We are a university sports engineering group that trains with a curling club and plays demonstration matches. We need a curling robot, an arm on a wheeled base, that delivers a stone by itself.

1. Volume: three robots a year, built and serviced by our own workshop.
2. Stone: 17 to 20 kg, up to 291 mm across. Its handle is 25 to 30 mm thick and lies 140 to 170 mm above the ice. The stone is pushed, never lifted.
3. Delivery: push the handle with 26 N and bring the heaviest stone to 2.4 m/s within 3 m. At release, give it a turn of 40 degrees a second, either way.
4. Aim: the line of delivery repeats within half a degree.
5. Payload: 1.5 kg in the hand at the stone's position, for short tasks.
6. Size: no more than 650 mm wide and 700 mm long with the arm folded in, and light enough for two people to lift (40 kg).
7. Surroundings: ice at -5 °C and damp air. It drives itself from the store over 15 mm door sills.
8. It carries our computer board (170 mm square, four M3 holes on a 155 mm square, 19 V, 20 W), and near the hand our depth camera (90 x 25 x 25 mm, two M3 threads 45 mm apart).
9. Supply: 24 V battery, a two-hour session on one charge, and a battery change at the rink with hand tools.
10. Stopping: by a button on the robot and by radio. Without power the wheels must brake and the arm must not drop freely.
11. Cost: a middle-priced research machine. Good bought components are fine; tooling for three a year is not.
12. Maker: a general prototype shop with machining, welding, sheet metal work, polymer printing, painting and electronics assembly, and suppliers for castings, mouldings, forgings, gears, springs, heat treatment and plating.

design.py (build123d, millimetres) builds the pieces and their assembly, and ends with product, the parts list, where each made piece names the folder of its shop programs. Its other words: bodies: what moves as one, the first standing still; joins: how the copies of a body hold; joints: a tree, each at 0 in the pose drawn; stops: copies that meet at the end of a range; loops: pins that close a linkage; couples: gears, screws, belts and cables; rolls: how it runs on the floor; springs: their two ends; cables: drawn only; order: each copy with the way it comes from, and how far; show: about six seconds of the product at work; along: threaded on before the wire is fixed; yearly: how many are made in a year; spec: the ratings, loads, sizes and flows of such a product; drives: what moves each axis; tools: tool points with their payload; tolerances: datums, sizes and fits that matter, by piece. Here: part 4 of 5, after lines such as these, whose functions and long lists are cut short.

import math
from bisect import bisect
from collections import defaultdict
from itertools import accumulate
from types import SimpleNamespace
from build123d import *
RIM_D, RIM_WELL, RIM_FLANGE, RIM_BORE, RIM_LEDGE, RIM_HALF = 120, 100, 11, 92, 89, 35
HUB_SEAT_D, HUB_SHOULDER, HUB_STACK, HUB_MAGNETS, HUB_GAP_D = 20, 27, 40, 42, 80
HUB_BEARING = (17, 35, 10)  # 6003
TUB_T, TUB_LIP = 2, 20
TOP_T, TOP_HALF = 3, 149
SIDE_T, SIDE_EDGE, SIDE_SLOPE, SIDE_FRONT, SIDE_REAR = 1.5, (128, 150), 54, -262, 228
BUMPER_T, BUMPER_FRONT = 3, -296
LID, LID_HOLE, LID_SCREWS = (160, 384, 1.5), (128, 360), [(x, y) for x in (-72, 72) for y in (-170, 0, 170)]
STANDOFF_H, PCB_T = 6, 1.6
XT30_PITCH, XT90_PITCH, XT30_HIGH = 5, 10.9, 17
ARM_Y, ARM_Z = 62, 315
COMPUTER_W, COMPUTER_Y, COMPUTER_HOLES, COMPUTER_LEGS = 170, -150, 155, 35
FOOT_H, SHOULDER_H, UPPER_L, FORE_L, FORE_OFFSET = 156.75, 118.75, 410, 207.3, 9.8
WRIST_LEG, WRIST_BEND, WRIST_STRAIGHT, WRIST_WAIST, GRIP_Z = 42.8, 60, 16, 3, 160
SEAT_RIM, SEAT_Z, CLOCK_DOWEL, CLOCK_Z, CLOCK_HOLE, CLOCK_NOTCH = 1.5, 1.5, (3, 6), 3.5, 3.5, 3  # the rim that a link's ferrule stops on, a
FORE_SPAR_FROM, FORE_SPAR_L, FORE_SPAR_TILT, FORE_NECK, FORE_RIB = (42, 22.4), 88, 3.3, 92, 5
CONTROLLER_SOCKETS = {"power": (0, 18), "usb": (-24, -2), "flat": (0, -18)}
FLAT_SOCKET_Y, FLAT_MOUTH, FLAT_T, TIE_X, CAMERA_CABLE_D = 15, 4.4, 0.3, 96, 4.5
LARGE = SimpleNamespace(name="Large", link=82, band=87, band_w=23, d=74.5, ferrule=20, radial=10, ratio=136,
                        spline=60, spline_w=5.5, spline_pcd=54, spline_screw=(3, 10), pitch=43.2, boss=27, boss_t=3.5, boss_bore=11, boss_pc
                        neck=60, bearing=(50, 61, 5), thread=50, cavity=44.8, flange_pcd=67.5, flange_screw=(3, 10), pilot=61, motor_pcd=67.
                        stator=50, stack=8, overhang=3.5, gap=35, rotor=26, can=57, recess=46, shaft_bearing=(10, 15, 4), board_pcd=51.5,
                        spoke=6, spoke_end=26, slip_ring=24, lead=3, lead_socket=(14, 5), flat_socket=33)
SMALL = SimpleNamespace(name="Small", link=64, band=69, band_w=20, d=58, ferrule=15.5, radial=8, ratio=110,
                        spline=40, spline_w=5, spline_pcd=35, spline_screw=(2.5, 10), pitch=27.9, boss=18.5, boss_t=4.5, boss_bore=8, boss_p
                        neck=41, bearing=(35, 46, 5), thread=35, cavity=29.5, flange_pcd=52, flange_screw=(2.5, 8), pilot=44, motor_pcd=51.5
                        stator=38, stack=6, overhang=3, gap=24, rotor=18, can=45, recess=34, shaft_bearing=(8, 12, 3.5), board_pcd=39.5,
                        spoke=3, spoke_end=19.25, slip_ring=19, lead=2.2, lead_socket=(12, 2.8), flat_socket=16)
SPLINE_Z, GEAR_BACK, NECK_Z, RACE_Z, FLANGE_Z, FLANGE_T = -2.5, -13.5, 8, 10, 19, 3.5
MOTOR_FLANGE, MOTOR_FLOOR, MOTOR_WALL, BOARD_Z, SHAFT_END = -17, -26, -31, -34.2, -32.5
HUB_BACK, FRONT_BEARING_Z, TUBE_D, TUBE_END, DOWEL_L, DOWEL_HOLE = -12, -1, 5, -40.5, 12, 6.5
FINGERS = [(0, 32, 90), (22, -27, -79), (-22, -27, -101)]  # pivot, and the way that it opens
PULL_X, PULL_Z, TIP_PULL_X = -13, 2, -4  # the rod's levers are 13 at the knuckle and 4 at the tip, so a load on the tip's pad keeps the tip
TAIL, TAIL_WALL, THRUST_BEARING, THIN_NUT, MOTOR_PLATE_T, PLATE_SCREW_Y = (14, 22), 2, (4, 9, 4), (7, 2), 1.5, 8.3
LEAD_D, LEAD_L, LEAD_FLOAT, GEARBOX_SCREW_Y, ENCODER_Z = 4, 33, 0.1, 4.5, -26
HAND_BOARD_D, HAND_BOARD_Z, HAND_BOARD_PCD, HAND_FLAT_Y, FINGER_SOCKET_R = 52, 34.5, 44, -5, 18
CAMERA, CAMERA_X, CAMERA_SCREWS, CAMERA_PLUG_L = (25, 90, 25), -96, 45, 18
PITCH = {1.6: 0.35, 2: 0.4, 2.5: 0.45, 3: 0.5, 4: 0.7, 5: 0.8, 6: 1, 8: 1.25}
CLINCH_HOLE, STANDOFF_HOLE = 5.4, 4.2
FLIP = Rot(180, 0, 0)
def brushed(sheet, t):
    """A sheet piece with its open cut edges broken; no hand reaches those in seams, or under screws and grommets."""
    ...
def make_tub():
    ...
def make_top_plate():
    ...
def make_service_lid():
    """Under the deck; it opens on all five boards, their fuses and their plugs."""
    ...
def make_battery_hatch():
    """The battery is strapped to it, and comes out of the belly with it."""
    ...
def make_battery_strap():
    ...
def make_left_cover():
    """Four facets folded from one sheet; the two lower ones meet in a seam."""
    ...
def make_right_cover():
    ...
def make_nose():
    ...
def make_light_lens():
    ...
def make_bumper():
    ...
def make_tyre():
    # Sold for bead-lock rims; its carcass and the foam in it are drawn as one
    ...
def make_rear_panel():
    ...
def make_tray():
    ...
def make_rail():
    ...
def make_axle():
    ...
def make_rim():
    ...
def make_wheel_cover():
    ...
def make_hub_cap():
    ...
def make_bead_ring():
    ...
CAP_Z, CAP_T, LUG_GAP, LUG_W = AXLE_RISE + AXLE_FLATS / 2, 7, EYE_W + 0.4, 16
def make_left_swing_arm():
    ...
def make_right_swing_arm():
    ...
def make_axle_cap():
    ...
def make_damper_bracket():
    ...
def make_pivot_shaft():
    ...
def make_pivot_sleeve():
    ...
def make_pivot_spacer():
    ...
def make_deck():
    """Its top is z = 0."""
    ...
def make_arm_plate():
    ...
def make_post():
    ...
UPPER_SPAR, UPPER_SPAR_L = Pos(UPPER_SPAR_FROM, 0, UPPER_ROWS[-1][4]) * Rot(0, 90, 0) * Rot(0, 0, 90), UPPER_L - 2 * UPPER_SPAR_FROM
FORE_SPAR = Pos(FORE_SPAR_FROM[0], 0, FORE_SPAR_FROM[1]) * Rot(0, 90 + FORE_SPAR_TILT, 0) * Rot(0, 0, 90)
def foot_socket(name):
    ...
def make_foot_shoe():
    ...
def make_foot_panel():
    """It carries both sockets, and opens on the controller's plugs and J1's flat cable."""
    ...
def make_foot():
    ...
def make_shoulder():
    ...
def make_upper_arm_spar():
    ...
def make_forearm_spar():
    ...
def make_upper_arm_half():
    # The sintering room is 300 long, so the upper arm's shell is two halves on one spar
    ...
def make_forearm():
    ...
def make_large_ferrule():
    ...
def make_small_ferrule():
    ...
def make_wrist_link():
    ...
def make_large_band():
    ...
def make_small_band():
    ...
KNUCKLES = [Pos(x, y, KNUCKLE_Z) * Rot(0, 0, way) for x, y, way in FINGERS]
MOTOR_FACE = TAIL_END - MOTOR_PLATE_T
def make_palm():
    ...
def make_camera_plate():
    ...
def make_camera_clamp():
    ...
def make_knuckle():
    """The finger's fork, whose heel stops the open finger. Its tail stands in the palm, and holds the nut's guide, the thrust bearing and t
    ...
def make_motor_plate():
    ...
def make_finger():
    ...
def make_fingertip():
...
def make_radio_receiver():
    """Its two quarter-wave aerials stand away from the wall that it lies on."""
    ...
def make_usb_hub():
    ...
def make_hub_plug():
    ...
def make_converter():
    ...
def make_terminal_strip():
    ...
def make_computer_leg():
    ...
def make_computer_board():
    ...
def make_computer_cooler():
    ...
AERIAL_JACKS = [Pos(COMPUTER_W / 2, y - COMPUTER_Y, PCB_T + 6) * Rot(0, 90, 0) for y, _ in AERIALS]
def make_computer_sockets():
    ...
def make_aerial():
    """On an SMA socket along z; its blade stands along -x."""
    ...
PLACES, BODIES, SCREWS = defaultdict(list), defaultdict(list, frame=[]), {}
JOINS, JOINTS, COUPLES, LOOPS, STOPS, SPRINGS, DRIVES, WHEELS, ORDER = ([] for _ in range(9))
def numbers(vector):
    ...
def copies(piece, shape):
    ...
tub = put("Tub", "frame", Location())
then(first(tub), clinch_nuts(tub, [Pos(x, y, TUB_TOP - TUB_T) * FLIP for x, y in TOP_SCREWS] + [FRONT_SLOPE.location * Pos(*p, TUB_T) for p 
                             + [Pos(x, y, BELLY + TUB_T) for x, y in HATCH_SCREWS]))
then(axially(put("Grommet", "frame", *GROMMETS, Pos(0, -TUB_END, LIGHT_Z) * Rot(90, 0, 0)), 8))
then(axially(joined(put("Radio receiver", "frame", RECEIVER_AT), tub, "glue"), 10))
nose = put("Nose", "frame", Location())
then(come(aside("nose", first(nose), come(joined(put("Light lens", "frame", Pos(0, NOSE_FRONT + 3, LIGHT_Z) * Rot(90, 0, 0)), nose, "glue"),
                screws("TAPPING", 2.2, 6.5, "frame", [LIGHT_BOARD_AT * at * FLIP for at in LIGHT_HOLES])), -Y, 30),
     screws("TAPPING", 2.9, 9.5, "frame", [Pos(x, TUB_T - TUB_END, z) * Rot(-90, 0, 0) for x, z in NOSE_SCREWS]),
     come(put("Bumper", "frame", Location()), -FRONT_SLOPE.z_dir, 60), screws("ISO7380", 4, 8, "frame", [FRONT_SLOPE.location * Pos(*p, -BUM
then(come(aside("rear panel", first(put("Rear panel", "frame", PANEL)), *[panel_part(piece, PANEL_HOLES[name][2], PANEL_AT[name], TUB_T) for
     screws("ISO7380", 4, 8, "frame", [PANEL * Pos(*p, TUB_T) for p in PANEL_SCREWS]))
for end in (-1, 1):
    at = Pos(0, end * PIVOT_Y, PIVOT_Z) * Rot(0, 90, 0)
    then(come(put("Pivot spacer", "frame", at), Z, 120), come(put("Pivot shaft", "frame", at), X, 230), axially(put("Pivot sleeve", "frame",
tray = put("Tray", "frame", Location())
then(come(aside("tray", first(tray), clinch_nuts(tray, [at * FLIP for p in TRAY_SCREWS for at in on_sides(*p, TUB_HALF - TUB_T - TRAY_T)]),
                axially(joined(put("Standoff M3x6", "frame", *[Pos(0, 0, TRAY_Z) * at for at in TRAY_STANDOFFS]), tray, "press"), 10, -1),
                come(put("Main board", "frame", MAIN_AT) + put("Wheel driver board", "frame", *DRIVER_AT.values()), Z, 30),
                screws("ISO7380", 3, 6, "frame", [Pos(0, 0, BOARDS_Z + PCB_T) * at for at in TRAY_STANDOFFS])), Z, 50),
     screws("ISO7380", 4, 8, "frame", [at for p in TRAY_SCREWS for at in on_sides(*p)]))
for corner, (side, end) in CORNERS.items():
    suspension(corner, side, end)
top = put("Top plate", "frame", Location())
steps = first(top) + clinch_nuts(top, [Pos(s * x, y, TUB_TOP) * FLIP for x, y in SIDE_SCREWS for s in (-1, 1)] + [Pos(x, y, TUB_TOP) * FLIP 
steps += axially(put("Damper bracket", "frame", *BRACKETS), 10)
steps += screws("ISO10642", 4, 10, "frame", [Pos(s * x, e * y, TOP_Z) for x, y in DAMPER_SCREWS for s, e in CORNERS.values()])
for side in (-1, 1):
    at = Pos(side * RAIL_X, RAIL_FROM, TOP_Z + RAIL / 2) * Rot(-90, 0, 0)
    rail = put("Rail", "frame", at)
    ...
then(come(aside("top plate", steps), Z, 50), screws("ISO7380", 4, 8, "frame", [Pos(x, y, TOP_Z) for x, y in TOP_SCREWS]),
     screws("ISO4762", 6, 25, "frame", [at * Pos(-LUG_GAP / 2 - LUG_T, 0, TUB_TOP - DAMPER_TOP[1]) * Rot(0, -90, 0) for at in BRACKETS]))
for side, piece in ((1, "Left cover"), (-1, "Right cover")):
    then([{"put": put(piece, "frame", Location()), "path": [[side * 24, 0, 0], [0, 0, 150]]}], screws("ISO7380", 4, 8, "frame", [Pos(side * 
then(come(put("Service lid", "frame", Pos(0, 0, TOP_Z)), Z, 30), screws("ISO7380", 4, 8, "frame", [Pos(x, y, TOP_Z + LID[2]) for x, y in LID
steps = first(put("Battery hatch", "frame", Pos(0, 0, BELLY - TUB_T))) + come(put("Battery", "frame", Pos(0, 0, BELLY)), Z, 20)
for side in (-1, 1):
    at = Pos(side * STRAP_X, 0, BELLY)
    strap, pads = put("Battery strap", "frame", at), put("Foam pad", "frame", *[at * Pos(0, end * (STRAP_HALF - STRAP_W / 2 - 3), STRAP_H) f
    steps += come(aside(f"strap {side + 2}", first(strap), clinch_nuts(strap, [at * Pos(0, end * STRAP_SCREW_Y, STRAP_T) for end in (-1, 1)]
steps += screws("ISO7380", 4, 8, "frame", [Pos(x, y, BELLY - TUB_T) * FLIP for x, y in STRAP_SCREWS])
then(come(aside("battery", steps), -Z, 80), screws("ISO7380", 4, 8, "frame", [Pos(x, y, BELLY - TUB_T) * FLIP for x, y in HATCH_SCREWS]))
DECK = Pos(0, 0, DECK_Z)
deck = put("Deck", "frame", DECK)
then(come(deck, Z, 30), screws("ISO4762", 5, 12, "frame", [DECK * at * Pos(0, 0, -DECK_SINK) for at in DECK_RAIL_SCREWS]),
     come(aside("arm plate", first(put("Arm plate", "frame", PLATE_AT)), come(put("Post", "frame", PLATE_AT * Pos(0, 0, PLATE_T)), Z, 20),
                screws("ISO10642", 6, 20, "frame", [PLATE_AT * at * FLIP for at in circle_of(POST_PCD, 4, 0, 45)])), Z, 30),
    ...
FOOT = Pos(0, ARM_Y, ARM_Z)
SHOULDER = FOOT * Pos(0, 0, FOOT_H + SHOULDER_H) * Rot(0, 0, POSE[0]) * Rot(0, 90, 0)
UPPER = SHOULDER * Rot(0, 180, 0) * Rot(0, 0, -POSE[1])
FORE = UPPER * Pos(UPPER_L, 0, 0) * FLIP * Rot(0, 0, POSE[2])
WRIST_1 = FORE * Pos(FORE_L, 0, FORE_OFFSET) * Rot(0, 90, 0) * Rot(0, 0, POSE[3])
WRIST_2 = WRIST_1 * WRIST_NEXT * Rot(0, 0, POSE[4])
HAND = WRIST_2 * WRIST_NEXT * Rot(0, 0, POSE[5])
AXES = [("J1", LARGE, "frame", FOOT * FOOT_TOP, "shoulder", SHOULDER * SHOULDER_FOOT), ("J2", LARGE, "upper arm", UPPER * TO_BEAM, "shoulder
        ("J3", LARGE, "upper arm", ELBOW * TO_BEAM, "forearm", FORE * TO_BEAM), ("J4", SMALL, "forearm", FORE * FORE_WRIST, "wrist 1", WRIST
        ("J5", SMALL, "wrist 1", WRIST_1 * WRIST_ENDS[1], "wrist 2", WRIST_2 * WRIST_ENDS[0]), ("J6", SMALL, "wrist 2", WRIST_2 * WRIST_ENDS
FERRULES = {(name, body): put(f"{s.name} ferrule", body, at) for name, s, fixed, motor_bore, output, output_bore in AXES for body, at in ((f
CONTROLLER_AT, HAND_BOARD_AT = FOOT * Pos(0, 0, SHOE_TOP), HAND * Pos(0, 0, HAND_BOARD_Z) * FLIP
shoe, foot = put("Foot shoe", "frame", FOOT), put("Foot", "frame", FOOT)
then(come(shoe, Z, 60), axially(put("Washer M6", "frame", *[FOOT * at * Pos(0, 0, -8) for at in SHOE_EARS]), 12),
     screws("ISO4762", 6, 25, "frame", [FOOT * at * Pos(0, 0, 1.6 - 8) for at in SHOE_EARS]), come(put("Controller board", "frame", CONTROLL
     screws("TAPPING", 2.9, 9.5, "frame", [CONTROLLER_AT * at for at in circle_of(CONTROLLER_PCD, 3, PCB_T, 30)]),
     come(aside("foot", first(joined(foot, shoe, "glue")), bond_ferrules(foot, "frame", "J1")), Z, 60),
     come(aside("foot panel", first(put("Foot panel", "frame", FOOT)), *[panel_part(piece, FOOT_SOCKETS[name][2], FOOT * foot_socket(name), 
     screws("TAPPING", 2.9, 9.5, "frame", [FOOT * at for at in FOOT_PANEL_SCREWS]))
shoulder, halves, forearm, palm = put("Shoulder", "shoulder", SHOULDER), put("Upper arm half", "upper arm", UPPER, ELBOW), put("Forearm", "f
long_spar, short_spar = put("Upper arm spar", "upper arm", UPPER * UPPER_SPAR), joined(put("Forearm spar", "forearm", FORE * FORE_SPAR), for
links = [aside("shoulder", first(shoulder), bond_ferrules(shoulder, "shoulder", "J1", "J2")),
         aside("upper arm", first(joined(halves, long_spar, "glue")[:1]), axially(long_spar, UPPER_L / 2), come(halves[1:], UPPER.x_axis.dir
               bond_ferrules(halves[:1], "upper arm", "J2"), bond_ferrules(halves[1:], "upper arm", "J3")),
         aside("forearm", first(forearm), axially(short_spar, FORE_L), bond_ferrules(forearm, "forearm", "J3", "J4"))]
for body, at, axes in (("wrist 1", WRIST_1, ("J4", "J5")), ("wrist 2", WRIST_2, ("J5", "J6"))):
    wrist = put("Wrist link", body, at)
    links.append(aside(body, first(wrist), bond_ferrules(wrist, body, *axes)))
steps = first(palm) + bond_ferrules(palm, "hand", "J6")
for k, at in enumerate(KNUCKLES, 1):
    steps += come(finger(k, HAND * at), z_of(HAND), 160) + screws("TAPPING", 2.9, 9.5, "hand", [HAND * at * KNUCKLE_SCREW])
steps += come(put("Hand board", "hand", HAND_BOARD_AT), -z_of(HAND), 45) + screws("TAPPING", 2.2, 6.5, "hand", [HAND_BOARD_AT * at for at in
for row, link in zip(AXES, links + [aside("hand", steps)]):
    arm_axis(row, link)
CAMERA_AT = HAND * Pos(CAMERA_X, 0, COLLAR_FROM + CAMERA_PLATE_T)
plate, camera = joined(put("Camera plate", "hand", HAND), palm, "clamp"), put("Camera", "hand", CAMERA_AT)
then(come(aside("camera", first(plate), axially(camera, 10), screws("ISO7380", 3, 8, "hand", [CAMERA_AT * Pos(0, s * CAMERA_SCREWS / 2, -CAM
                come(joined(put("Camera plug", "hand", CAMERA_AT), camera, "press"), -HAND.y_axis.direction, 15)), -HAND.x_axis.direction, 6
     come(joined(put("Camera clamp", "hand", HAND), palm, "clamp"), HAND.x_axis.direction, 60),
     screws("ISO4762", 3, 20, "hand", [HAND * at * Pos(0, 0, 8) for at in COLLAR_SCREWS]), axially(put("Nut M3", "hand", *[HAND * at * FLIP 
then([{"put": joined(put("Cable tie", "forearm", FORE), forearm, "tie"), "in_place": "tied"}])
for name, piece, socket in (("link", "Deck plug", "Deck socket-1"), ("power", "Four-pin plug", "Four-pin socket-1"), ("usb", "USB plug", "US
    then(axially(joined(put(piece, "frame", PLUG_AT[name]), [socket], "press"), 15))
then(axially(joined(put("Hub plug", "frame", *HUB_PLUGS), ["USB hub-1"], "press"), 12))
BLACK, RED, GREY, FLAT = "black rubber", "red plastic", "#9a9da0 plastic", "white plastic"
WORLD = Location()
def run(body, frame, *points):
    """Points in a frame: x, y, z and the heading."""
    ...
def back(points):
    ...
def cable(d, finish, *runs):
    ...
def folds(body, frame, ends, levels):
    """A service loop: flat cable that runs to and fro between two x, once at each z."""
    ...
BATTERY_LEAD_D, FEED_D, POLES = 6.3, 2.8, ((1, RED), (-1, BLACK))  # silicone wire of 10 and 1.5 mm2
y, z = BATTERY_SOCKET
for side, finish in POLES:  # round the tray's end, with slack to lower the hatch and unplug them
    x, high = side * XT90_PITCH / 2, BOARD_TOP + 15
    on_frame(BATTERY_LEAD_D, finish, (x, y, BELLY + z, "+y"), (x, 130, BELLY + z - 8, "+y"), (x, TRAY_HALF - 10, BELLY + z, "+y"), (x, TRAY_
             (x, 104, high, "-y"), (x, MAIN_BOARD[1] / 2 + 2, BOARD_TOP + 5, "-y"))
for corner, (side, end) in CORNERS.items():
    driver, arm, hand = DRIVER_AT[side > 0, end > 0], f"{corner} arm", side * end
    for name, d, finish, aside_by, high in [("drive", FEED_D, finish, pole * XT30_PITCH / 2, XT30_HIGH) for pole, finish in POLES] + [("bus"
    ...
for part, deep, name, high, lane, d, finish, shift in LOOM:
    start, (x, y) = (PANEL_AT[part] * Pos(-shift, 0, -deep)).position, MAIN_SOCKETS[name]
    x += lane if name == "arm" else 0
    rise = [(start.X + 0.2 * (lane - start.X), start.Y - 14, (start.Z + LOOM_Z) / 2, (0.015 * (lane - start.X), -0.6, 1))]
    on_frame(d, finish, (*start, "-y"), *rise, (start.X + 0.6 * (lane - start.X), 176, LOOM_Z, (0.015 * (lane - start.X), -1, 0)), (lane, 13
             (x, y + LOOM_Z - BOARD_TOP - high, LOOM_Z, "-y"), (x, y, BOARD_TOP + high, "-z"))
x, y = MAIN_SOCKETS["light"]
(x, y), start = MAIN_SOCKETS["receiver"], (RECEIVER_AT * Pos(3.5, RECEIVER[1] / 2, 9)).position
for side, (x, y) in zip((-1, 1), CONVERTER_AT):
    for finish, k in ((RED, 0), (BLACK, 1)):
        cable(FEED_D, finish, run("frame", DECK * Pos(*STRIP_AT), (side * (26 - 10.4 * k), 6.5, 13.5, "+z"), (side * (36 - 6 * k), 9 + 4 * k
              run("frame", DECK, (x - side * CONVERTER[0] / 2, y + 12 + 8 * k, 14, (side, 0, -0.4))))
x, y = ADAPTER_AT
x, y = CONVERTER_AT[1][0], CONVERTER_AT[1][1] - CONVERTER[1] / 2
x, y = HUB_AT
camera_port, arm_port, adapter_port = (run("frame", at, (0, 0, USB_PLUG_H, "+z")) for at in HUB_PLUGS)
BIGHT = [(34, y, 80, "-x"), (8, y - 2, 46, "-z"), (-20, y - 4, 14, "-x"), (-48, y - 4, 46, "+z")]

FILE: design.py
cable(CAMERA_CABLE_D, BLACK, camera_port, run("frame", DECK, *BIGHT, (16, ARM_Y - 95, 190, (0.25, 0, 1))), run("upper arm", UPPER, (110, -52, -12, (1, 0, -0.1))),
      run("forearm", FORE, (TIE_EYE[0] + 10, 85, -22, (0, -1, 0.2)), (TIE_EYE[0] + 22, 46, 8, (-0.8, -0.8, 0.5)), (*TIE_EYE, "-x"), (TIE_EYE[0] - 24, 27, 48, (0, -0.6, 1)), (TIE_EYE[0] + 4, 0, 86, (1, 0.2, 0.6))),
      run("forearm", WORLD, (146, -450, 602, (-0.1, -0.4, -1)), (100, -480, 530, (-0.6, -0.3, -1))),
      run("hand", HAND, (57, 62, 7, (0.3, -0.2, 1)), (67, 35, 64, (0, -1, 0.5)), (51, -24, 61, (-0.5, -0.8, -0.5)), (15, -51, 21, (-1, -0.1, -0.6))),
      run("hand", CAMERA_AT, (CAMERA_PLUG_L, -CAMERA[1] / 2 - 4.5, 6, "-x")))

# In the arm, all of it
SENSOR_Z = FLANGE_Z + FLANGE_T
FLAT_ENDS = {}
for name, s, fixed, motor_bore, output, b in AXES:
    r, x, level = s.boss / 2 + 0.5, lead_hole(s, 0).position.X, SENSOR_Z + 0.8 + s.lead_socket[1] / 2
    cable(2.5, BLACK, run(fixed, motor_bore * FLIP, (x, 0, GEAR_BACK - s.stack - s.overhang, "-z"), (x, 0, BOARD_Z + 1.5, "-z")))
    cable(s.lead, BLACK, run(output, b, (0, 0, TUBE_END, "+z"), (0, 0, level - 3 * s.lead, "+z"), (0, -3 * s.lead, level, "-y"), (0, -r - 1, level, "-y")))
    board, mouth = motor_bore * Pos(0, 0, -BOARD_Z), FLAT_SOCKET_Y + FLAT_MOUTH
    FLAT_ENDS[name] = SimpleNamespace(sensor=run(output, b, (0, r + 3, SENSOR_Z + 2.8, "+z")), level=run(fixed, board, (0, mouth, PCB_T + 1, "+y")),
                                      upright=run(fixed, board, (0, mouth, PCB_T + 1, "+y"), (0, mouth + 2.2, PCB_T + 3.2, "+z")))
x, y = CONTROLLER_SOCKETS["power"]
for pole, finish in POLES:
    cable(FEED_D, finish, run("frame", FOOT * foot_socket("power"), (pole * XT30_PITCH / 2, 0, -15, "-z")), run("frame", CONTROLLER_AT, (x + pole * XT30_PITCH / 2, y, PCB_T + XT30_HIGH, "-z")))
cable(2.5, BLACK, run("frame", FOOT * foot_socket("usb"), (0, 0, -14, "-z")), run("frame", CONTROLLER_AT, (-14, 15, 50, (-1, -0.5, -1.2)), (*CONTROLLER_SOCKETS["usb"], PCB_T + 6, "-z")))
J1, J2, J3, J4, J5, J6 = FLAT_ENDS.values()
y = CONTROLLER_SOCKETS["flat"][1] - FLAT_MOUTH
cable(FLAT_T, FLAT, run("frame", CONTROLLER_AT, (0, y, PCB_T + 1, "-y"), (0, y - 2.5, PCB_T + 3.5, "+z"), (0, y - 2.5, 33, "+z")), folds("frame", CONTROLLER_AT * Rot(0, 0, 90), (-22, 0), (36, 42, 48, 54)), back(J1.upright))
cable(FLAT_T, FLAT, J1.sensor, folds("shoulder", SHOULDER * Pos(SHOULDER_H, 0, 0) * Rot(0, -90, 0), (14, -18), (30, 35)), run("shoulder", SHOULDER, (72, 0, 28, "-x"), (21, 0, 30, "-x")), back(J2.sensor))
cable(FLAT_T, FLAT, J2.level, folds("upper arm", UPPER * Pos(UPPER_L / 2, 0, UPPER_SPAR.position.Z), (-30, 30), (3.6, 0, -3.6)), back(J3.level))
in_spar = FORE * FORE_SPAR * Rot(0, 0, -90) * Rot(0, -90, 0)
cable(FLAT_T, FLAT, J3.sensor, run("forearm", FORE, (20, 0, 28, "+x")), run("forearm", in_spar, (-10, 0, 3, "+x")), folds("forearm", in_spar, (20, 70), (3.6, 0, -3.6)), run("forearm", in_spar, (FORE_SPAR_L, 0, 0, (1, 0, 0.3))), back(J4.upright))

for body, at, start, end in (("wrist 1", WRIST_1, J4, J5), ("wrist 2", WRIST_2, J5, J6)):
    cable(FLAT_T, FLAT, start.sensor, folds(body, at, (-15, -4), (29, 34, 39, 44))[1:], run(body, at, (-17, 0, 48, (0.4, 0, 1)), (-10, 0, 60.5, (0.7, 0, 1))), back(end.upright))
cable(FLAT_T, FLAT, J6.sensor, folds("hand", HAND * Rot(0, 0, 90), (10, -23), (27.2, 29.8))[:-1], run("hand", HAND_BOARD_AT, (0, HAND_FLAT_Y + FLAT_MOUTH, PCB_T + 1, "-y")))
FINGER_ANGLES = [math.degrees(math.atan2(y, x)) for x, y, _ in FINGERS]
for at, angle in zip(KNUCKLES, FINGER_ANGLES):
    z = MOTOR_FACE + ENCODER_Z - 0.5
    for finish, side in ((RED, -1.2), (GREY, 0), (BLACK, 1.2)):  # six cores, drawn as three, with slack in the lobe to draw the board out of the wrist
        cable(1, finish, run("hand", HAND * at, (PULL_X + 5, side, z, "+x"), (-4, side, z + 4, "+z"), (-4, side, z + 28, "+z"), (0, side, z + 32, "+x"), (4, side, z + 28, "-z"), (2, side, z + 4, (-0.2, 0, -1))),
              run("hand", HAND * Rot(0, 0, angle), (HAND_BOARD_D / 2, side, HAND_BOARD_Z - PCB_T - 1.5, "-x"), (FINGER_SOCKET_R + 4.5, side, HAND_BOARD_Z - PCB_T - 1.5, "-x")))

# ---------------------------------------------------------------- materials, and the units that are bought
BAR, SHEET, NYLON = "aluminium 6061-T6", "aluminium 5052-H32", "PA12"
LARGE_GEAR, SMALL_GEAR = "strain wave reducer, hollow cup component set 17, 136 to 1, 16 N m, 37 peak", "strain wave reducer, hollow cup component set 11, 110 to 1, 5 N m, 11 peak"
# At 70% in the gear, the peak currents give 33 and 7.7 N m at the joints.
LARGE_MOTOR = "frameless torque motor 50 x 8, bore 26, 24 V, 0.25 N m at 1.8 A, 0.35 N m at 2.5 A peak"
SMALL_MOTOR = "frameless torque motor 38 x 6, bore 18, 24 V, 0.07 N m at 0.85 A, 0.1 N m at 1.2 A peak"
HUB_MOTOR = "frameless brushless outrunner motor 92 x 40, 24 V 150 W, 4.9 N m at 6.3 A, 12 N m at 15 A peak, Hall sensors"
FINGER_MOTOR = "micro gear motor N20, 12 V, 650 rpm, 50 to 1, 0.03 N m, 0.05 N m at 0.6 A peak, with encoder and M4 lead screw"
LARGE_SLIP_RING, SMALL_SLIP_RING = "pancake slip ring 24 x 5, bore 5, 24 V, 2 ways of 12 A and 2 for signals", "pancake slip ring 19 x 5, bore 5, 24 V, 2 ways of 5 A and 2 for signals"
DAMPER = "coil-over shock absorber with threaded preload collar, 135 eye to eye, 17 stroke, 8 N/mm"
COMPUTER = "embedded computer kit 170 x 170 with fan, 19 V 20 W"
BRIGHT_SCREWS = ("Button screw M3x12", "Button screw M4x12", "Cap screw M5x16")  # on bead rings, hub caps, axle caps and the deck


def made(folder, material, finish, **more):
    return {"folder": folder, "material": material, "finish": finish, **more}


def bought(name, material, finish, grams, **more):
    return {"bought": name, "material": material, "finish": finish, "grams": grams, **more}


def thread(male, d, start, end, pitch=None):
    return {"male": male, "d": d, "pitch": pitch or PITCH[d], "from": numbers(start), "to": numbers(end)}


def nut_thread(s, male):
    start, end = thread_span(s) if male else (race(s)[3], FLANGE_Z - 0.6)
    return [thread(male, s.thread, (0, 0, start), (0, 0, end), 0.75)]


def set_screw_threads(s):
    return [thread(False, s.set_screw[0], (at * Pos(0, 0, -s.set_screw[1])).position, (at * Pos(0, 0, (s.hub - s.shaft_bearing[0]) / 2 - s.set_screw[1])).position) for at in set_screws(s)]


AT_STONE = (1, -13.5, 10, -8, 32)


def move(seconds, arm, fingers, tips, roll):
    hand = {f"{part} {k}": angle for part, angle in (("finger", fingers), ("fingertip", tips)) for k in (1, 2, 3)}
    return {"move": {**{row[0]: angle for row, angle in zip(AXES, arm)}, **hand, "roll": roll}, "seconds": seconds}


if __name__ == "__main__":
    assembly = Compound(children=[
        *copies("Tub", brushed(make_tub(), TUB_T)),  # Tub
        *copies("Rear panel", make_rear_panel()),  # Rear panel
        *copies("Top plate", brushed(make_top_plate(), TOP_T)),  # Top plate
        *copies("Tray", make_tray()),  # Tray
        *copies("Left cover", brushed(make_left_cover(), SIDE_T)),  # Left cover
        *copies("Right cover", brushed(make_right_cover(), SIDE_T)),  # Right cover
        *copies("Service lid", brushed(make_service_lid(), LID[2])),  # Service lid
        *copies("Battery hatch", make_battery_hatch()),  # Battery hatch
        *copies("Battery strap", make_battery_strap()),  # Battery strap
        *copies("Bumper", brushed(make_bumper(), BUMPER_T)),  # Bumper
        *copies("Nose", make_nose()),  # Nose
        *copies("Light lens", make_light_lens()),  # Light lens
        *copies("Rail", make_rail()),  # Rail
        *copies("Left swing arm", make_left_swing_arm()),  # Left swing arm
        *copies("Right swing arm", make_right_swing_arm()),  # Right swing arm
        *copies("Axle cap", make_axle_cap()),  # Axle cap
        *copies("Damper bracket", make_damper_bracket()),  # Damper bracket
        *copies("Pivot shaft", make_pivot_shaft()),  # Pivot shaft
        *copies("Pivot sleeve", make_pivot_sleeve()),  # Pivot sleeve
        *copies("Pivot spacer", make_pivot_spacer()),  # Pivot spacer
        *copies("Axle", make_axle()),  # Axle
        *copies("Rim", make_rim()),  # Rim
        *copies("Outer wheel cover", make_wheel_cover()),  # Outer wheel cover
        *copies("Inner wheel cover", make_wheel_cover()),  # Inner wheel cover
        *copies("Hub cap", make_hub_cap()),  # Hub cap
        *copies("Bead ring", make_bead_ring()),  # Bead ring
        *copies("Deck", make_deck()),  # Deck
        *copies("Arm plate", make_arm_plate()),  # Arm plate
        *copies("Post", make_post()),  # Post
        *copies("Foot shoe", make_foot_shoe()),  # Foot shoe
        *copies("Foot", make_foot()),  # Foot
        *copies("Foot panel", make_foot_panel()),  # Foot panel
        *copies("Shoulder", make_shoulder()),  # Shoulder
        *copies("Upper arm half", make_upper_arm_half()),  # Upper arm half
        *copies("Forearm", make_forearm()),  # Forearm
        *copies("Wrist link", make_wrist_link()),  # Wrist link
        *copies("Palm", make_palm()),  # Palm
        *copies("Upper arm spar", make_upper_arm_spar()),  # Upper arm spar
        *copies("Forearm spar", make_forearm_spar()),  # Forearm spar
        *copies("Large ferrule", make_large_ferrule()),  # Large ferrule
        *copies("Small ferrule", make_small_ferrule()),  # Small ferrule
        *copies("Large band", make_large_band()),  # Large band
        *copies("Small band", make_small_band()),  # Small band
        *copies("Knuckle", make_knuckle()),  # Knuckle
        *copies("Finger", make_finger()),  # Finger
        *copies("Fingertip", make_fingertip()),  # Fingertip
        *copies("Finger pad", make_finger_pad()),  # Finger pad
        *copies("Tip pad", make_tip_pad()),  # Tip pad
        *copies("Motor plate", make_motor_plate()),  # Motor plate
        *copies("Finger nut", make_finger_nut()),  # Finger nut
        *copies("Finger rod", make_finger_rod()),  # Finger rod
        *copies("Camera plate", make_camera_plate()),  # Camera plate
        *copies("Camera clamp", make_camera_clamp()),  # Camera clamp
        *copies("Wire tube", make_wire_tube()),  # Wire tube
        *copies("Main board", make_main_board()),  # Main board
        *copies("Wheel driver board", make_wheel_driver_board()),  # Wheel driver board
        *copies("Light board", make_light_board()),  # Light board
        *copies("Controller board", make_controller_board()),  # Controller board
        *copies("Hand board", make_hand_board()),  # Hand board
        *copies("Large gear housing", make_large_gear_housing()),  # Large gear housing
        *copies("Large bearing nut", make_large_bearing_nut()),  # Large bearing nut
        *copies("Large output ring", make_large_output_ring()),  # Large output ring
        *copies("Large output flange", make_large_output_flange()),  # Large output flange
        *copies("Large cup hub", make_large_cup_hub()),  # Large cup hub
        *copies("Large motor housing", make_large_motor_housing()),  # Large motor housing
        *copies("Large rotor shaft", make_large_rotor_shaft()),  # Large rotor shaft
        *copies("Large driver board", make_large_driver_board()),  # Large driver board
        *copies("Large circular spline", make_circular_spline(LARGE)),  # Large circular spline
        *copies("Large flexspline", make_flexspline(LARGE)),  # Large flexspline
        *copies("Large wave generator", make_wave_generator(LARGE)),  # Large wave generator
        *copies("Large motor stator", make_stator(LARGE)),  # Large motor stator
        *copies("Large motor windings", make_motor_windings(LARGE)),  # Large motor windings
        *copies("Large motor rotor", make_motor_rotor(LARGE)),  # Large motor rotor
        *copies("Large output bearing inner ring", make_bearing_ring(LARGE.bearing, False)),  # Large output bearing inner ring
        *copies("Large rotor bearing inner ring", make_bearing_ring(LARGE.shaft_bearing, False)),  # Large rotor bearing inner ring
        *copies("Large output bearing outer ring", make_bearing_ring(LARGE.bearing, True)),  # Large output bearing outer ring
        *copies("Large rotor bearing outer ring", make_bearing_ring(LARGE.shaft_bearing, True)),  # Large rotor bearing outer ring
        *copies("Large wave washer", make_wave_washer(LARGE)),  # Large wave washer
        *copies("Large code disc", make_code_disc(LARGE)),  # Large code disc
        *copies("Large slip ring housing", make_slip_ring_housing(LARGE)),  # Large slip ring housing
        *copies("Large slip ring hub", make_slip_ring_hub()),  # Large slip ring hub
        *copies("Large torque sensor", make_torque_sensor(LARGE)),  # Large torque sensor
        *copies("Small gear housing", make_small_gear_housing()),  # Small gear housing
        *copies("Small bearing nut", make_small_bearing_nut()),  # Small bearing nut
        *copies("Small output ring", make_small_output_ring()),  # Small output ring
        *copies("Small output flange", make_small_output_flange()),  # Small output flange
        *copies("Small cup hub", make_small_cup_hub()),  # Small cup hub
        *copies("Small motor housing", make_small_motor_housing()),  # Small motor housing
        *copies("Small rotor shaft", make_small_rotor_shaft()),  # Small rotor shaft
        *copies("Small driver board", make_small_driver_board()),  # Small driver board
        *copies("Small circular spline", make_circular_spline(SMALL)),  # Small circular spline
        *copies("Small flexspline", make_flexspline(SMALL)),  # Small flexspline
        *copies("Small wave generator", make_wave_generator(SMALL)),  # Small wave generator
        *copies("Small motor stator", make_stator(SMALL)),  # Small motor stator
        *copies("Small motor windings", make_motor_windings(SMALL)),  # Small motor windings
        *copies("Small motor rotor", make_motor_rotor(SMALL)),  # Small motor rotor
        *copies("Small output bearing inner ring", make_bearing_ring(SMALL.bearing, False)),  # Small output bearing inner ring
        *copies("Small rotor bearing inner ring", make_bearing_ring(SMALL.shaft_bearing, False)),  # Small rotor bearing inner ring
        *copies("Small output bearing outer ring", make_bearing_ring(SMALL.bearing, True)),  # Small output bearing outer ring
        *copies("Small rotor bearing outer ring", make_bearing_ring(SMALL.shaft_bearing, True)),  # Small rotor bearing outer ring
        *copies("Small wave washer", make_wave_washer(SMALL)),  # Small wave washer
        *copies("Small code disc", make_code_disc(SMALL)),  # Small code disc
        *copies("Small slip ring housing", make_slip_ring_housing(SMALL)),  # Small slip ring housing
        *copies("Small slip ring hub", make_slip_ring_hub()),  # Small slip ring hub
        *copies("Small torque sensor", make_torque_sensor(SMALL)),  # Small torque sensor
        *copies("Output encoder magnet", make_ring(TUBE_D + 0.04, 8.5, SLIP_RING_HUB_Z, SLIP_RING_HUB_Z + 3)),  # Output encoder magnet
        *copies("Tyre", make_tyre()),  # Tyre
        *copies("Hub stator", make_hub_stator()),  # Hub stator
        *copies("Hub windings", make_windings(28, HUB_GAP_D / 2 - 2, -HUB_STACK / 2, HUB_STACK / 2, 6, 27)),  # Hub windings
        *copies("Hub magnet ring", make_magnets(HUB_GAP_D, RIM_BORE - 0.06, -HUB_MAGNETS / 2, HUB_MAGNETS / 2, 30, HUB_GAP_D)),  # Hub magnet ring
        *copies("Wheel bearing inner ring", make_bearing_ring(HUB_BEARING, False)),  # Wheel bearing inner ring
        *copies("Wheel bearing outer ring", make_bearing_ring(HUB_BEARING, True)),  # Wheel bearing outer ring
        *copies("Key 6x6x18", make_key()),  # Key 6x6x18
        *copies("Axle circlip", make_circlip()),  # Axle circlip
        *copies("Flanged bush", make_bush()),  # Flanged bush
        *copies("Washer M6", make_ring(6.4, 12, 0, 1.6)),  # Washer M6
        *copies("Large washer M6", make_ring(6.4, 18, 0, 1.6)),  # Large washer M6
        *copies("Front damper body", make_damper_body("Front")),  # Front damper body
        *copies("Rear damper body", make_damper_body("Rear")),  # Rear damper body
        *copies("Damper rod", make_damper_rod()),  # Damper rod
        *copies("Damper sleeve", make_ring(6.1, 8, -LUG_GAP / 2, LUG_GAP / 2)),  # Damper sleeve
        *copies("Front damper spring", make_damper_spring("Front")),  # Front damper spring
        *copies("Rear damper spring", make_damper_spring("Rear")),  # Rear damper spring
        *copies("Grommet", make_grommet()),  # Grommet
        *copies("Axle bush", make_axle_bush()),  # Axle bush
        *copies("Slot grommet", make_slot_grommet()),  # Slot grommet
        *copies("Foam pad", make_foam_pad()),  # Foam pad
        *copies("Clinch nut M4", make_clinch_nut()),  # Clinch nut M4
        *copies("Standoff M3x6", make_ring(3, STANDOFF_HOLE, 0, STANDOFF_H)),  # Standoff M3x6
        *copies("Nut M3", make_nut(3, 5.5, 2.4)),  # Nut M3
        *copies("Slot nut M5", make_slot_nut()),  # Slot nut M5
        *copies("Rail cap", make_rail_cap()),  # Rail cap
        *copies("Battery", make_battery()),  # Battery
        *copies("Radio receiver", make_radio_receiver()),  # Radio receiver
        *copies("Stop button", make_panel_part(16, [(10, 0), (10, 5), (6, 5), (6, 13), (15, 13, 0.5), (15, 27, 3)], 28)),  # Stop button
        *copies("Power switch", make_panel_part(12, [(7, 0), (7, 2, 0.5), (4.5, 2), (4.5, 4)], 22)),  # Power switch
        *copies("Voltmeter", make_panel_part(22, [(14.5, 0), (14.5, 6, 1.5)], 26)),  # Voltmeter
        *copies("Four-pin socket", make_panel_part(16, [(9.5, 0), (9.5, 2), (8, 2), (8, 8)], 15, 12)),  # Four-pin socket
        *copies("Deck socket", make_panel_part(20, [(12, 0), (12, 2.5), (10, 2.5), (10, 8)], 15, 17)),  # Deck socket
        *copies("Charge socket", make_panel_part(8, [(5.5, 0), (5.5, 2)], 15, 5.6)),  # Charge socket
        *copies("USB socket", make_panel_part(12, [(7.5, 0), (7.5, 3)], 14, 6)),  # USB socket
        *copies("Panel nut M8", make_nut(8, 11, 3)),  # Panel nut M8
        *copies("Panel nut M12", make_nut(12, 14, 3)),  # Panel nut M12
        *copies("Panel nut M16", make_nut(16, 19, 3)),  # Panel nut M16
        *copies("Panel nut M20", make_nut(20, 23, 3)),  # Panel nut M20
        *copies("Panel nut M22", make_nut(22, 26, 3)),  # Panel nut M22
        *copies("Four-pin plug", make_plug(12, 17, 34)),  # Four-pin plug
        *copies("Deck plug", make_plug(17, 23.5, 34)),  # Deck plug
        *copies("USB plug", make_plug(6, 10, 16)),  # USB plug
        *copies("Arm converter", make_converter()),  # Arm converter
        *copies("Computer converter", make_converter()),  # Computer converter
        *copies("Terminal strip", make_terminal_strip()),  # Terminal strip
        *copies("Router", make_case((125, 125, 22), 8)),  # Router
        *copies("USB hub", make_usb_hub()),  # USB hub
        *copies("Hub plug", make_hub_plug()),  # Hub plug
        *copies("CAN adapter", make_case((30, 66, 18), 3)),  # CAN adapter
        *copies("Computer leg", make_computer_leg()),  # Computer leg
        *copies("Computer board", make_computer_board()),  # Computer board
        *copies("Computer cooler", make_computer_cooler()),  # Computer cooler
        *copies("Computer sockets", make_computer_sockets()),  # Computer sockets
        *copies("Aerial", make_aerial()),  # Aerial
        *copies("Finger motor", make_finger_motor()),  # Finger motor
        *copies("Finger screw", make_finger_screw()),  # Finger screw
        *copies("Thrust bearing shaft washer", make_thrust_washer(False)),  # Thrust bearing shaft washer
        *copies("Thrust bearing housing washer", make_thrust_washer(True)),  # Thrust bearing housing washer
        *copies("Thin nut M4", make_nut(LEAD_D, *THIN_NUT)),  # Thin nut M4
        *copies("Gearbox screw", make_screw("ISO10642", 1.6, 3)),  # Gearbox screw
        *copies("Tip spring", make_tip_spring()),  # Tip spring
        *copies("Knurled pin 2x8", make_knurled_pin(2, 8)),  # Knurled pin 2x8
        *copies("Knurled pin 2x10", make_knurled_pin(2, 10)),  # Knurled pin 2x10
        *copies("Knurled pin 3x18", make_knurled_pin(3, 18)),  # Knurled pin 3x18
        *copies("Knurled pin 3x24", make_knurled_pin(3, 24)),  # Knurled pin 3x24
        *copies("Dowel 2x12", make_dowel(2, DOWEL_L)),  # Dowel 2x12
        *copies("Dowel 3x6", make_dowel(*CLOCK_DOWEL)),  # Dowel 3x6
        *copies("Dowel 3x12", make_dowel(3, DOWEL_L)),  # Dowel 3x12
        *copies("Cable tie", make_cable_tie()),  # Cable tie
        *copies("Camera", make_camera()),  # Camera
        *copies("Camera plug", make_camera_plug()),  # Camera plug
        *copies("Button screw M3x12", make_screw("ISO7380", 3, 12)),  # Button screw M3x12
        *copies("Button screw M3x6", make_screw("ISO7380", 3, 6)),  # Button screw M3x6
        *copies("Button screw M3x8", make_screw("ISO7380", 3, 8)),  # Button screw M3x8
        *copies("Button screw M4x12", make_screw("ISO7380", 4, 12)),  # Button screw M4x12
        *copies("Button screw M4x8", make_screw("ISO7380", 4, 8)),  # Button screw M4x8
        *copies("Button screw M5x8", make_screw("ISO7380", 5, 8)),  # Button screw M5x8
        *copies("Button screw M6x16", make_screw("ISO7380", 6, 16)),  # Button screw M6x16
        *copies("Cap screw M2.5x10", make_screw("ISO4762", 2.5, 10)),  # Cap screw M2.5x10
        *copies("Cap screw M2.5x8", make_screw("ISO4762", 2.5, 8)),  # Cap screw M2.5x8
        *copies("Cap screw M2x12", make_screw("ISO4762", 2, 12)),  # Cap screw M2x12
        *copies("Cap screw M2x5", make_screw("ISO4762", 2, 5)),  # Cap screw M2x5
        *copies("Cap screw M3x10", make_screw("ISO4762", 3, 10)),  # Cap screw M3x10
        *copies("Cap screw M3x12", make_screw("ISO4762", 3, 12)),  # Cap screw M3x12
        *copies("Cap screw M3x20", make_screw("ISO4762", 3, 20)),  # Cap screw M3x20
        *copies("Cap screw M3x8", make_screw("ISO4762", 3, 8)),  # Cap screw M3x8
        *copies("Cap screw M5x12", make_screw("ISO4762", 5, 12)),  # Cap screw M5x12
        *copies("Cap screw M5x16", make_screw("ISO4762", 5, 16)),  # Cap screw M5x16
        *copies("Cap screw M6x16", make_screw("ISO4762", 6, 16)),  # Cap screw M6x16
        *copies("Cap screw M6x25", make_screw("ISO4762", 6, 25)),  # Cap screw M6x25
        *copies("Countersunk screw M3x10", make_screw("ISO10642", 3, 10)),  # Countersunk screw M3x10
        *copies("Countersunk screw M3x8", make_screw("ISO10642", 3, 8)),  # Countersunk screw M3x8
        *copies("Countersunk screw M4x10", make_screw("ISO10642", 4, 10)),  # Countersunk screw M4x10
        *copies("Countersunk screw M6x20", make_screw("ISO10642", 6, 20)),  # Countersunk screw M6x20
        *copies("Set screw M2x3", make_screw("ISO4026", 2, 3)),  # Set screw M2x3
        *copies("Set screw M3x4", make_screw("ISO4026", 3, 4)),  # Set screw M3x4
        *copies("Tapping screw 2.2x6.5", make_screw("TAPPING", 2.2, 6.5)),  # Tapping screw 2.2x6.5
        *copies("Tapping screw 2.9x9.5", make_screw("TAPPING", 2.9, 9.5)),  # Tapping screw 2.9x9.5
    ])

product = {
    "name": "Curling robot",
    "yearly": 3,
    "pieces": {
        "Tub": made("tub", "steel DC01", "black paint"),
        "Rear panel": made("rear_panel", "steel DC01", "black paint"),
        "Top plate": made("top_plate", SHEET, "black paint"),
        "Tray": made("tray", SHEET, "aluminium"),
        "Left cover": made("left_cover", SHEET, "#c8202c paint"),
        "Right cover": made("right_cover", SHEET, "#c8202c paint"),
        "Service lid": made("service_lid", SHEET, "black paint"),
        "Battery hatch": made("battery_hatch", "steel DC01", "black paint"),
        "Battery strap": made("battery_strap", SHEET, "aluminium"),
        "Bumper": made("bumper", SHEET, "black paint"),
        "Nose": made("nose", "PETG", "black plastic"),
        "Light lens": made("light_lens", "acrylic", "white plastic"),
        "Rail": made("rail", "aluminium 6063-T6", "anodised aluminium"),
        "Left swing arm": made("left_swing_arm", BAR, "black anodised"),
        "Right swing arm": made("right_swing_arm", BAR, "black anodised"),
        "Axle cap": made("axle_cap", BAR, "black anodised"),
        "Damper bracket": made("damper_bracket", BAR, "black anodised"),
        "Pivot shaft": made("pivot_shaft", "alloy steel 42CrMo4", "zinc steel"),
        "Pivot sleeve": made("pivot_sleeve", "stainless steel 303", "stainless steel"),
        "Pivot spacer": made("pivot_spacer", "stainless steel 304", "stainless steel"),
        "Axle": made("axle", "stainless steel 303", "stainless steel"),
        "Rim": made("rim", BAR, "#b81c2e anodised"),
        "Outer wheel cover": made("wheel_cover", BAR, "#b81c2e anodised"),
        "Inner wheel cover": made("wheel_cover", BAR, "black anodised"),
        "Hub cap": made("hub_cap", BAR, "#b81c2e anodised"),
        "Bead ring": made("bead_ring", SHEET, "black anodised"),
        "Deck": made("deck", BAR, "aluminium"),
        "Arm plate": made("arm_plate", BAR, "black anodised"),
        "Post": made("post", BAR, "black anodised"),
        "Foot shoe": made("foot_shoe", NYLON, "#b4b9be plastic"),
        "Foot": made("foot", NYLON, "#17171b gloss paint"),
        "Foot panel": made("foot_panel", NYLON, "#17171b gloss paint"),
        "Shoulder": made("shoulder", NYLON, "#17171b gloss paint"),
        "Upper arm half": made("upper_arm_half", NYLON, "#17171b gloss paint"),
        "Forearm": made("forearm", NYLON, "#17171b gloss paint"),
        "Wrist link": made("wrist_link", NYLON, "#17171b gloss paint"),
        "Palm": made("palm", NYLON, "#17171b gloss paint"),
        "Upper arm spar": made("upper_arm_spar", "aluminium 6063-T6", "anodised aluminium"),
        "Forearm spar": made("forearm_spar", "aluminium 6063-T6", "anodised aluminium"),
        "Large ferrule": made("large_ferrule", BAR, "anodised aluminium"),
        "Small ferrule": made("small_ferrule", BAR, "anodised aluminium"),
        "Large band": made("large_band", NYLON, "#b4b9be plastic", flexible=True),
        "Small band": made("small_band", NYLON, "#b4b9be plastic", flexible=True),
        "Knuckle": made("knuckle", NYLON, "#b4b9be plastic"),
        "Finger": made("finger", NYLON, "#b4b9be plastic"),
        "Fingertip": made("fingertip", NYLON, "#b4b9be plastic"),
        "Finger pad": made("finger_pad", "rubber NBR", "#3a3a3c rubber"),
        "Tip pad": made("tip_pad", "rubber NBR", "#3a3a3c rubber"),
        "Motor plate": made("motor_plate", "stainless steel 304", "stainless steel"),
        "Finger nut": made("finger_nut", "brass C360", "brass"),
        "Finger rod": made("finger_rod", "stainless steel 304", "stainless steel"),
        "Camera plate": made("camera_plate", NYLON, "white plastic"),
        "Camera clamp": made("camera_clamp", NYLON, "white plastic"),
        "Wire tube": made("wire_tube", "stainless steel 304", "stainless steel"),
        "Main board": made("main_board", "FR4", "green"),
        "Wheel driver board": made("wheel_driver_board", "FR4", "green"),
        "Light board": made("light_board", "FR4", "green"),
        "Controller board": made("controller_board", "FR4", "green"),
        "Hand board": made("hand_board", "FR4", "green"),
        "Large gear housing": made("large_gear_housing", BAR, "anodised aluminium", threads=nut_thread(LARGE, True)),
        "Large bearing nut": made("large_bearing_nut", "brass C360", "brass", threads=nut_thread(LARGE, False)),
        "Large output ring": made("large_output_ring", BAR, "anodised aluminium"),
        "Large output flange": made("large_output_flange", BAR, "anodised aluminium"),
        "Large cup hub": made("large_cup_hub", BAR, "anodised aluminium"),
        "Large motor housing": made("large_motor_housing", BAR, "anodised aluminium"),
        "Large rotor shaft": made("large_rotor_shaft", "aluminium 7075-T6", "aluminium"),
        "Large driver board": made("large_driver_board", "FR4", "green"),
        "Large circular spline": bought(LARGE_GEAR, "cast iron", "grey steel", 52),
        "Large flexspline": bought(LARGE_GEAR, "alloy steel", "bright steel", 26),
        "Large wave generator": bought(LARGE_GEAR, "bearing steel", "bright steel", 45, threads=set_screw_threads(LARGE)),
        "Large motor stator": bought(LARGE_MOTOR, "laminated silicon steel", "steel", 40),
        "Large motor windings": bought(LARGE_MOTOR, "copper, potted", "copper", 38),
        "Large motor rotor": bought(LARGE_MOTOR, "steel ring with neodymium magnets", "nickel", 28),
        "Large output bearing inner ring": bought("crossed roller bearing 50 x 61 x 5, sealed", "bearing steel", "bright steel", 15),
        "Large rotor bearing inner ring": bought("ball bearing 6700ZZ, 10 x 15 x 4", "bearing steel", "bright steel", 0.9),
        "Large output bearing outer ring": bought("crossed roller bearing 50 x 61 x 5, sealed", "bearing steel", "bright steel", 17),
        "Large rotor bearing outer ring": bought("ball bearing 6700ZZ, 10 x 15 x 4", "bearing steel", "bright steel", 1.1),
        "Large wave washer": bought("bearing preload wave washer for 15 outside, 0.15 thick, free height 1.4, 8 N as fitted", "spring steel", "blackened steel", 0.05, flexible=True),
        "Large code disc": bought("reflective optical code disc 19 on a hub, bore 10, 625 lines and index", "aluminium", "chrome", 0.6),
        "Large slip ring housing": bought(LARGE_SLIP_RING, "PBT", "black plastic", 4),
        "Large slip ring hub": bought(LARGE_SLIP_RING, "PBT", "gold", 1),
        "Large torque sensor": bought("strain gauge torque sensor ring with amplifier, RS-485 node, 30 N m", "polyimide", "#b8741a plastic", 5),
        "Small gear housing": made("small_gear_housing", BAR, "anodised aluminium", threads=nut_thread(SMALL, True)),
        "Small bearing nut": made("small_bearing_nut", "brass C360", "brass", threads=nut_thread(SMALL, False)),
        "Small output ring": made("small_output_ring", BAR, "anodised aluminium"),
        "Small output flange": made("small_output_flange", BAR, "anodised aluminium"),
        "Small cup hub": made("small_cup_hub", BAR, "anodised aluminium"),
        "Small motor housing": made("small_motor_housing", BAR, "anodised aluminium"),
        "Small rotor shaft": made("small_rotor_shaft", "aluminium 7075-T6", "aluminium"),
        "Small driver board": made("small_driver_board", "FR4", "green"),
        "Small circular spline": bought(SMALL_GEAR, "cast iron", "grey steel", 23),
        "Small flexspline": bought(SMALL_GEAR, "alloy steel", "bright steel", 13),
        "Small wave generator": bought(SMALL_GEAR, "bearing steel", "bright steel", 18, threads=set_screw_threads(SMALL)),
        "Small motor stator": bought(SMALL_MOTOR, "laminated silicon steel", "steel", 22),
        "Small motor windings": bought(SMALL_MOTOR, "copper, potted", "copper", 20),
        "Small motor rotor": bought(SMALL_MOTOR, "steel ring with neodymium magnets", "nickel", 10),
        "Small output bearing inner ring": bought("crossed roller bearing 35 x 46 x 5, sealed", "bearing steel", "bright steel", 11),
        "Small rotor bearing inner ring": bought("ball bearing MR128ZZ, 8 x 12 x 3.5", "bearing steel", "bright steel", 0.5),
        "Small output bearing outer ring": bought("crossed roller bearing 35 x 46 x 5, sealed", "bearing steel", "bright steel", 12),
        "Small rotor bearing outer ring": bought("ball bearing MR128ZZ, 8 x 12 x 3.5", "bearing steel", "bright steel", 0.6),
        "Small wave washer": bought("bearing preload wave washer for 12 outside, 0.15 thick, free height 1.4, 8 N as fitted", "spring steel", "blackened steel", 0.04, flexible=True),
        "Small code disc": bought("reflective optical code disc 19 on a hub, bore 8, 625 lines and index", "aluminium", "chrome", 0.6),
        "Small slip ring housing": bought(SMALL_SLIP_RING, "PBT", "black plastic", 2.5),
        "Small slip ring hub": bought(SMALL_SLIP_RING, "PBT", "gold", 1),
        "Small torque sensor": bought("strain gauge torque sensor ring with amplifier, RS-485 node, 7 N m", "polyimide", "#b8741a plastic", 3),
        "Output encoder magnet": bought("encoder ring magnet 8.5 x 5 x 3, magnetised across", "neodymium", "nickel", 0.8),
        "Tyre": bought("rubber tyre 170 x 90 with foam insert, beads 5 thick, for a bead-lock rim 112", "rubber NR", "black rubber", 620),
        "Hub stator": bought(HUB_MOTOR, "laminated silicon steel", "steel", 800),
        "Hub windings": bought(HUB_MOTOR, "copper", "copper", 190),
        "Hub magnet ring": bought(HUB_MOTOR, "steel ring with neodymium magnets", "nickel", 490),
        "Wheel bearing inner ring": bought("ball bearing 6003-2RS, 17 x 35 x 10", "bearing steel", "bright steel", 15),
        "Wheel bearing outer ring": bought("ball bearing 6003-2RS, 17 x 35 x 10", "bearing steel", "blackened steel", 24),
        "Key 6x6x18": bought("parallel key DIN 6885 A 6 x 6 x 18", "steel C45", "steel", 5),
        "Axle circlip": bought("shaft circlip DIN 471 17 x 1, groove 16.2 x 1.1", "spring steel", "blackened steel", 0.8, flexible=True),
        "Flanged bush": bought("flanged plain bush 16 x 18 x 12, flange 24, plastic", "acetal (POM)", "dark grey plastic", 1.5),
        "Washer M6": {"bought": "ISO7089 M6"},
        "Large washer M6": bought("large washer ISO7093 M6, 18 x 1.6", "steel", "zinc steel", 2.8),
        "Front damper body": bought(DAMPER, "aluminium", "#b81c2e anodised", 55),
        "Rear damper body": bought(DAMPER, "aluminium", "#b81c2e anodised", 55),
        "Damper rod": bought(DAMPER, "steel", "chrome", 40),
        "Damper sleeve": bought(DAMPER, "steel", "bright steel", 2),
        "Front damper spring": bought(DAMPER, "spring steel", "black paint", 32),
        "Rear damper spring": bought(DAMPER, "spring steel", "black paint", 32),
        "Grommet": bought("slim open rubber grommet, bore 12, flange 19, for a 16 mm hole in 2 mm sheet", "rubber", "black rubber", 1),
        "Axle bush": bought("rubber cable bush for a 10 mm bore and a 6 mm cable", "rubber EPDM", "black rubber", 1),
        "Slot grommet": bought("oval rubber grommet sleeve 15 x 8.5 x 8", "rubber EPDM", "black rubber", 0.3),
        "Foam pad": bought("self-adhesive foam pad 30 x 30 x 3", "EPDM foam", "black foam", 0.4),
        "Clinch nut M4": {"bought": "CLINCH M4"},
        "Standoff M3x6": {"bought": "STANDOFF M3x6"},
        "Nut M3": {"bought": "ISO4032 M3"},
        "Slot nut M5": bought("T-slot nut for profile, slot 6, M5", "steel", "zinc steel", 3, threads=[thread(False, 5, (0, 0, 1.2), (0, 0, -3.9))]),
        "Rail cap": bought("end cap for profile 20 x 20", "PA6", "black plastic", 4),
        "Battery": bought("lithium battery 24 V 15 Ah in a case, 45 A, 90 A peak, with protection board, thermistor, 80 A fuse and XT90 socket", "aluminium case", "#2a5db0 paint", 2400),
        "Radio receiver": bought("radio receiver 2.4 GHz, 5 V, with stop channel", "ABS", "black plastic", 15),
        "Stop button": bought("latching emergency stop with hexagon nut M16, mushroom 30, 1 NC, 24 V 3 A", "PBT", "red plastic", 18, threads=[thread(True, 16, (0, 0, 0), (0, 0, -12), 1)]),
        "Power switch": bought("latching push switch 12 mm, 24 V 3 A", "PBT", "stainless steel", 8, threads=[thread(True, 12, (0, 0, 0), (0, 0, -12), 1)]),
        "Voltmeter": bought("panel voltmeter 22 mm, 5 to 60 V", "PBT", "black plastic", 14, threads=[thread(True, 22, (0, 0, 0), (0, 0, -12), 1)]),
        "Four-pin socket": bought("circular power connector M16, panel socket, 4 pins, 10 A each", "brass", "nickel", 10, threads=[thread(True, 16, (0, 0, 0), (0, 0, -12), 1)]),
        "Deck socket": bought("circular power connector M20, panel socket, 3 pins of 20 A and 4 of 5 A", "brass", "nickel", 19, threads=[thread(True, 20, (0, 0, 0), (0, 0, -12), 1)]),
        "Charge socket": bought("DC charge socket 5.5 x 2.1, M8, 30 V 5 A", "brass", "nickel", 4, threads=[thread(True, 8, (0, 0, 0), (0, 0, -12), 1)]),
        "USB socket": bought("USB panel socket, M12", "PBT", "black plastic", 5, threads=[thread(True, 12, (0, 0, 0), (0, 0, -12), 1)]),
        "Panel nut M8": bought("panel nut M8 x 1", "brass", "nickel", 1, threads=[thread(False, 8, (0, 0, 0), (0, 0, 3), 1)]),
        "Panel nut M12": bought("panel nut M12 x 1", "brass", "nickel", 1.5, threads=[thread(False, 12, (0, 0, 0), (0, 0, 3), 1)]),
        "Panel nut M16": bought("panel nut M16 x 1", "brass", "nickel", 2.5, threads=[thread(False, 16, (0, 0, 0), (0, 0, 3), 1)]),
        "Panel nut M20": bought("panel nut M20 x 1", "brass", "nickel", 2.5, threads=[thread(False, 20, (0, 0, 0), (0, 0, 3), 1)]),
        "Panel nut M22": bought("panel nut M22 x 1", "brass", "nickel", 4, threads=[thread(False, 22, (0, 0, 0), (0, 0, 3), 1)]),
        "Four-pin plug": bought("circular power connector M16, cable plug, 4 pins, 10 A each", "zinc", "nickel", 18),
        "Deck plug": bought("circular power connector M20, cable plug, 3 pins of 20 A and 4 of 5 A", "zinc", "nickel", 30),
        "USB plug": bought("moulded USB plug", "PVC", "black plastic", 4),
        "Arm converter": bought("DC-DC converter 18 to 36 V in, 24 V 15 A peak, 10 A steady out, potted", "aluminium", "aluminium", 230),
        "Computer converter": bought("DC-DC converter 18 to 36 V in, 19 V 5 A out, potted", "aluminium", "aluminium", 230),
        "Terminal strip": bought("terminal strip, 6 ways, 25 A", "PBT", "black plastic", 60),
        "Router": bought("wireless router, 19 V 6 W", "ABS", "black plastic", 180),
        "USB hub": bought("USB hub, 4 ports", "ABS", "black plastic", 50),
        "Hub plug": bought("moulded USB-A plug", "PVC", "black plastic", 6),
        "CAN adapter": bought("USB-to-CAN adapter", "ABS", "dark grey plastic", 35),
        "Computer leg": bought("male-female hexagon standoff M3 x 35 + 6, brass", "brass", "brass", 7, threads=[thread(True, 3, (0, 0, 0), (0, 0, -6)), thread(False, 3, (0, 0, COMPUTER_LEGS), (0, 0, COMPUTER_LEGS - 7))]),
        "Computer board": bought(COMPUTER, "FR4", "#2f3a30 plastic", 260),
        "Computer cooler": bought(COMPUTER, "aluminium", "aluminium", 130),
        "Computer sockets": bought(COMPUTER, "steel", "nickel", 40, threads=[thread(True, 6, jack.position, (jack * Pos(0, 0, 8)).position, 0.7) for jack in AERIAL_JACKS]),
        "Aerial": bought("blade aerial 2.4 and 5 GHz, SMA", "TPE", "black plastic", 16, threads=[thread(False, 6, (0, 0, 1), (0, 0, 8), 0.7)]),
        "Finger motor": bought(FINGER_MOTOR, "steel", "steel", 10, threads=[thread(False, 1.6, (0, y, 0), (0, y, -3)) for y in (-GEARBOX_SCREW_Y, GEARBOX_SCREW_Y)]),
        "Finger screw": bought(FINGER_MOTOR, "stainless steel", "stainless steel", 2.5, threads=[thread(True, LEAD_D, (0, 0, 0.2), (0, 0, LEAD_L))]),
        "Thrust bearing shaft washer": bought("thrust ball bearing F4-9M, 4 x 9 x 4", "bearing steel", "bright steel", 0.6),
        "Thrust bearing housing washer": bought("thrust ball bearing F4-9M, 4 x 9 x 4", "bearing steel", "bright steel", 0.6),
        "Thin nut M4": {"bought": "ISO4035 M4"},
        "Gearbox screw": bought("countersunk socket screw M1.6 x 3", "steel", "blackened steel", 0.05, threads=[thread(True, 1.6, (0, 0, -1), (0, 0, -3))]),
        "Tip spring": bought("torsion spring, wire 0.5, 6.8 outside, 4 turns, free 90 degrees further", "spring steel, music wire", "zinc steel", 0.15, flexible=True),
        "Knurled pin 2x8": bought("knurled hinge pin 2 x 8, hardened, straight knurl 2.3 x 3 at one end", "steel", "steel", 0.2),
        "Knurled pin 2x10": bought("knurled hinge pin 2 x 10, hardened, straight knurl 2.3 x 3 at one end", "steel", "steel", 0.25),
        "Knurled pin 3x18": bought("knurled hinge pin 3 x 18, hardened, straight knurl 3.3 x 3 at one end", "steel", "steel", 1),
        "Knurled pin 3x24": bought("knurled hinge pin 3 x 24, hardened, straight knurl 3.3 x 3 at one end", "steel", "steel", 1.3),
        "Dowel 2x12": {"bought": "ISO2338 2x12"},
        "Dowel 3x6": {"bought": "ISO2338 3x6"},
        "Dowel 3x12": {"bought": "ISO2338 3x12"},
        "Cable tie": bought("cable tie 3.6 x 200, nylon, 180 N", "PA6", "black plastic", 0.7, flexible=True),
        "Camera": bought("depth camera 90 x 25 x 25, USB 3, 5 V 3 W", "aluminium", "#e4e4e2 paint", 72, threads=[thread(False, 3, (0, s * CAMERA_SCREWS / 2, 0), (0, s * CAMERA_SCREWS / 2, 4)) for s in (-1, 1)]),
        "Camera plug": bought("angled USB-C plug", "PVC", "dark grey plastic", 4),

        **{name: {"bought": size, **({"finish": "zinc steel"} if name in BRIGHT_SCREWS else {})} for name, size in SCREWS.items()},
    },
    "bodies": dict(BODIES), "joins": JOINS, "joints": JOINTS, "stops": STOPS, "loops": LOOPS, "couples": COUPLES, "springs": SPRINGS, "drives": DRIVES, "order": ORDER,
    "tolerances": {"together": [[f"{s.name} output flange", f"{s.name} cup hub"] for s in (LARGE, SMALL)]},
    "rolls": {"along": [0, -1, 0], "wheels": WHEELS},
    "tools": [{"on": "Palm-1", "at": numbers((HAND * Pos(0, 0, GRIP_Z)).position), "payload_kg": 1.5}],
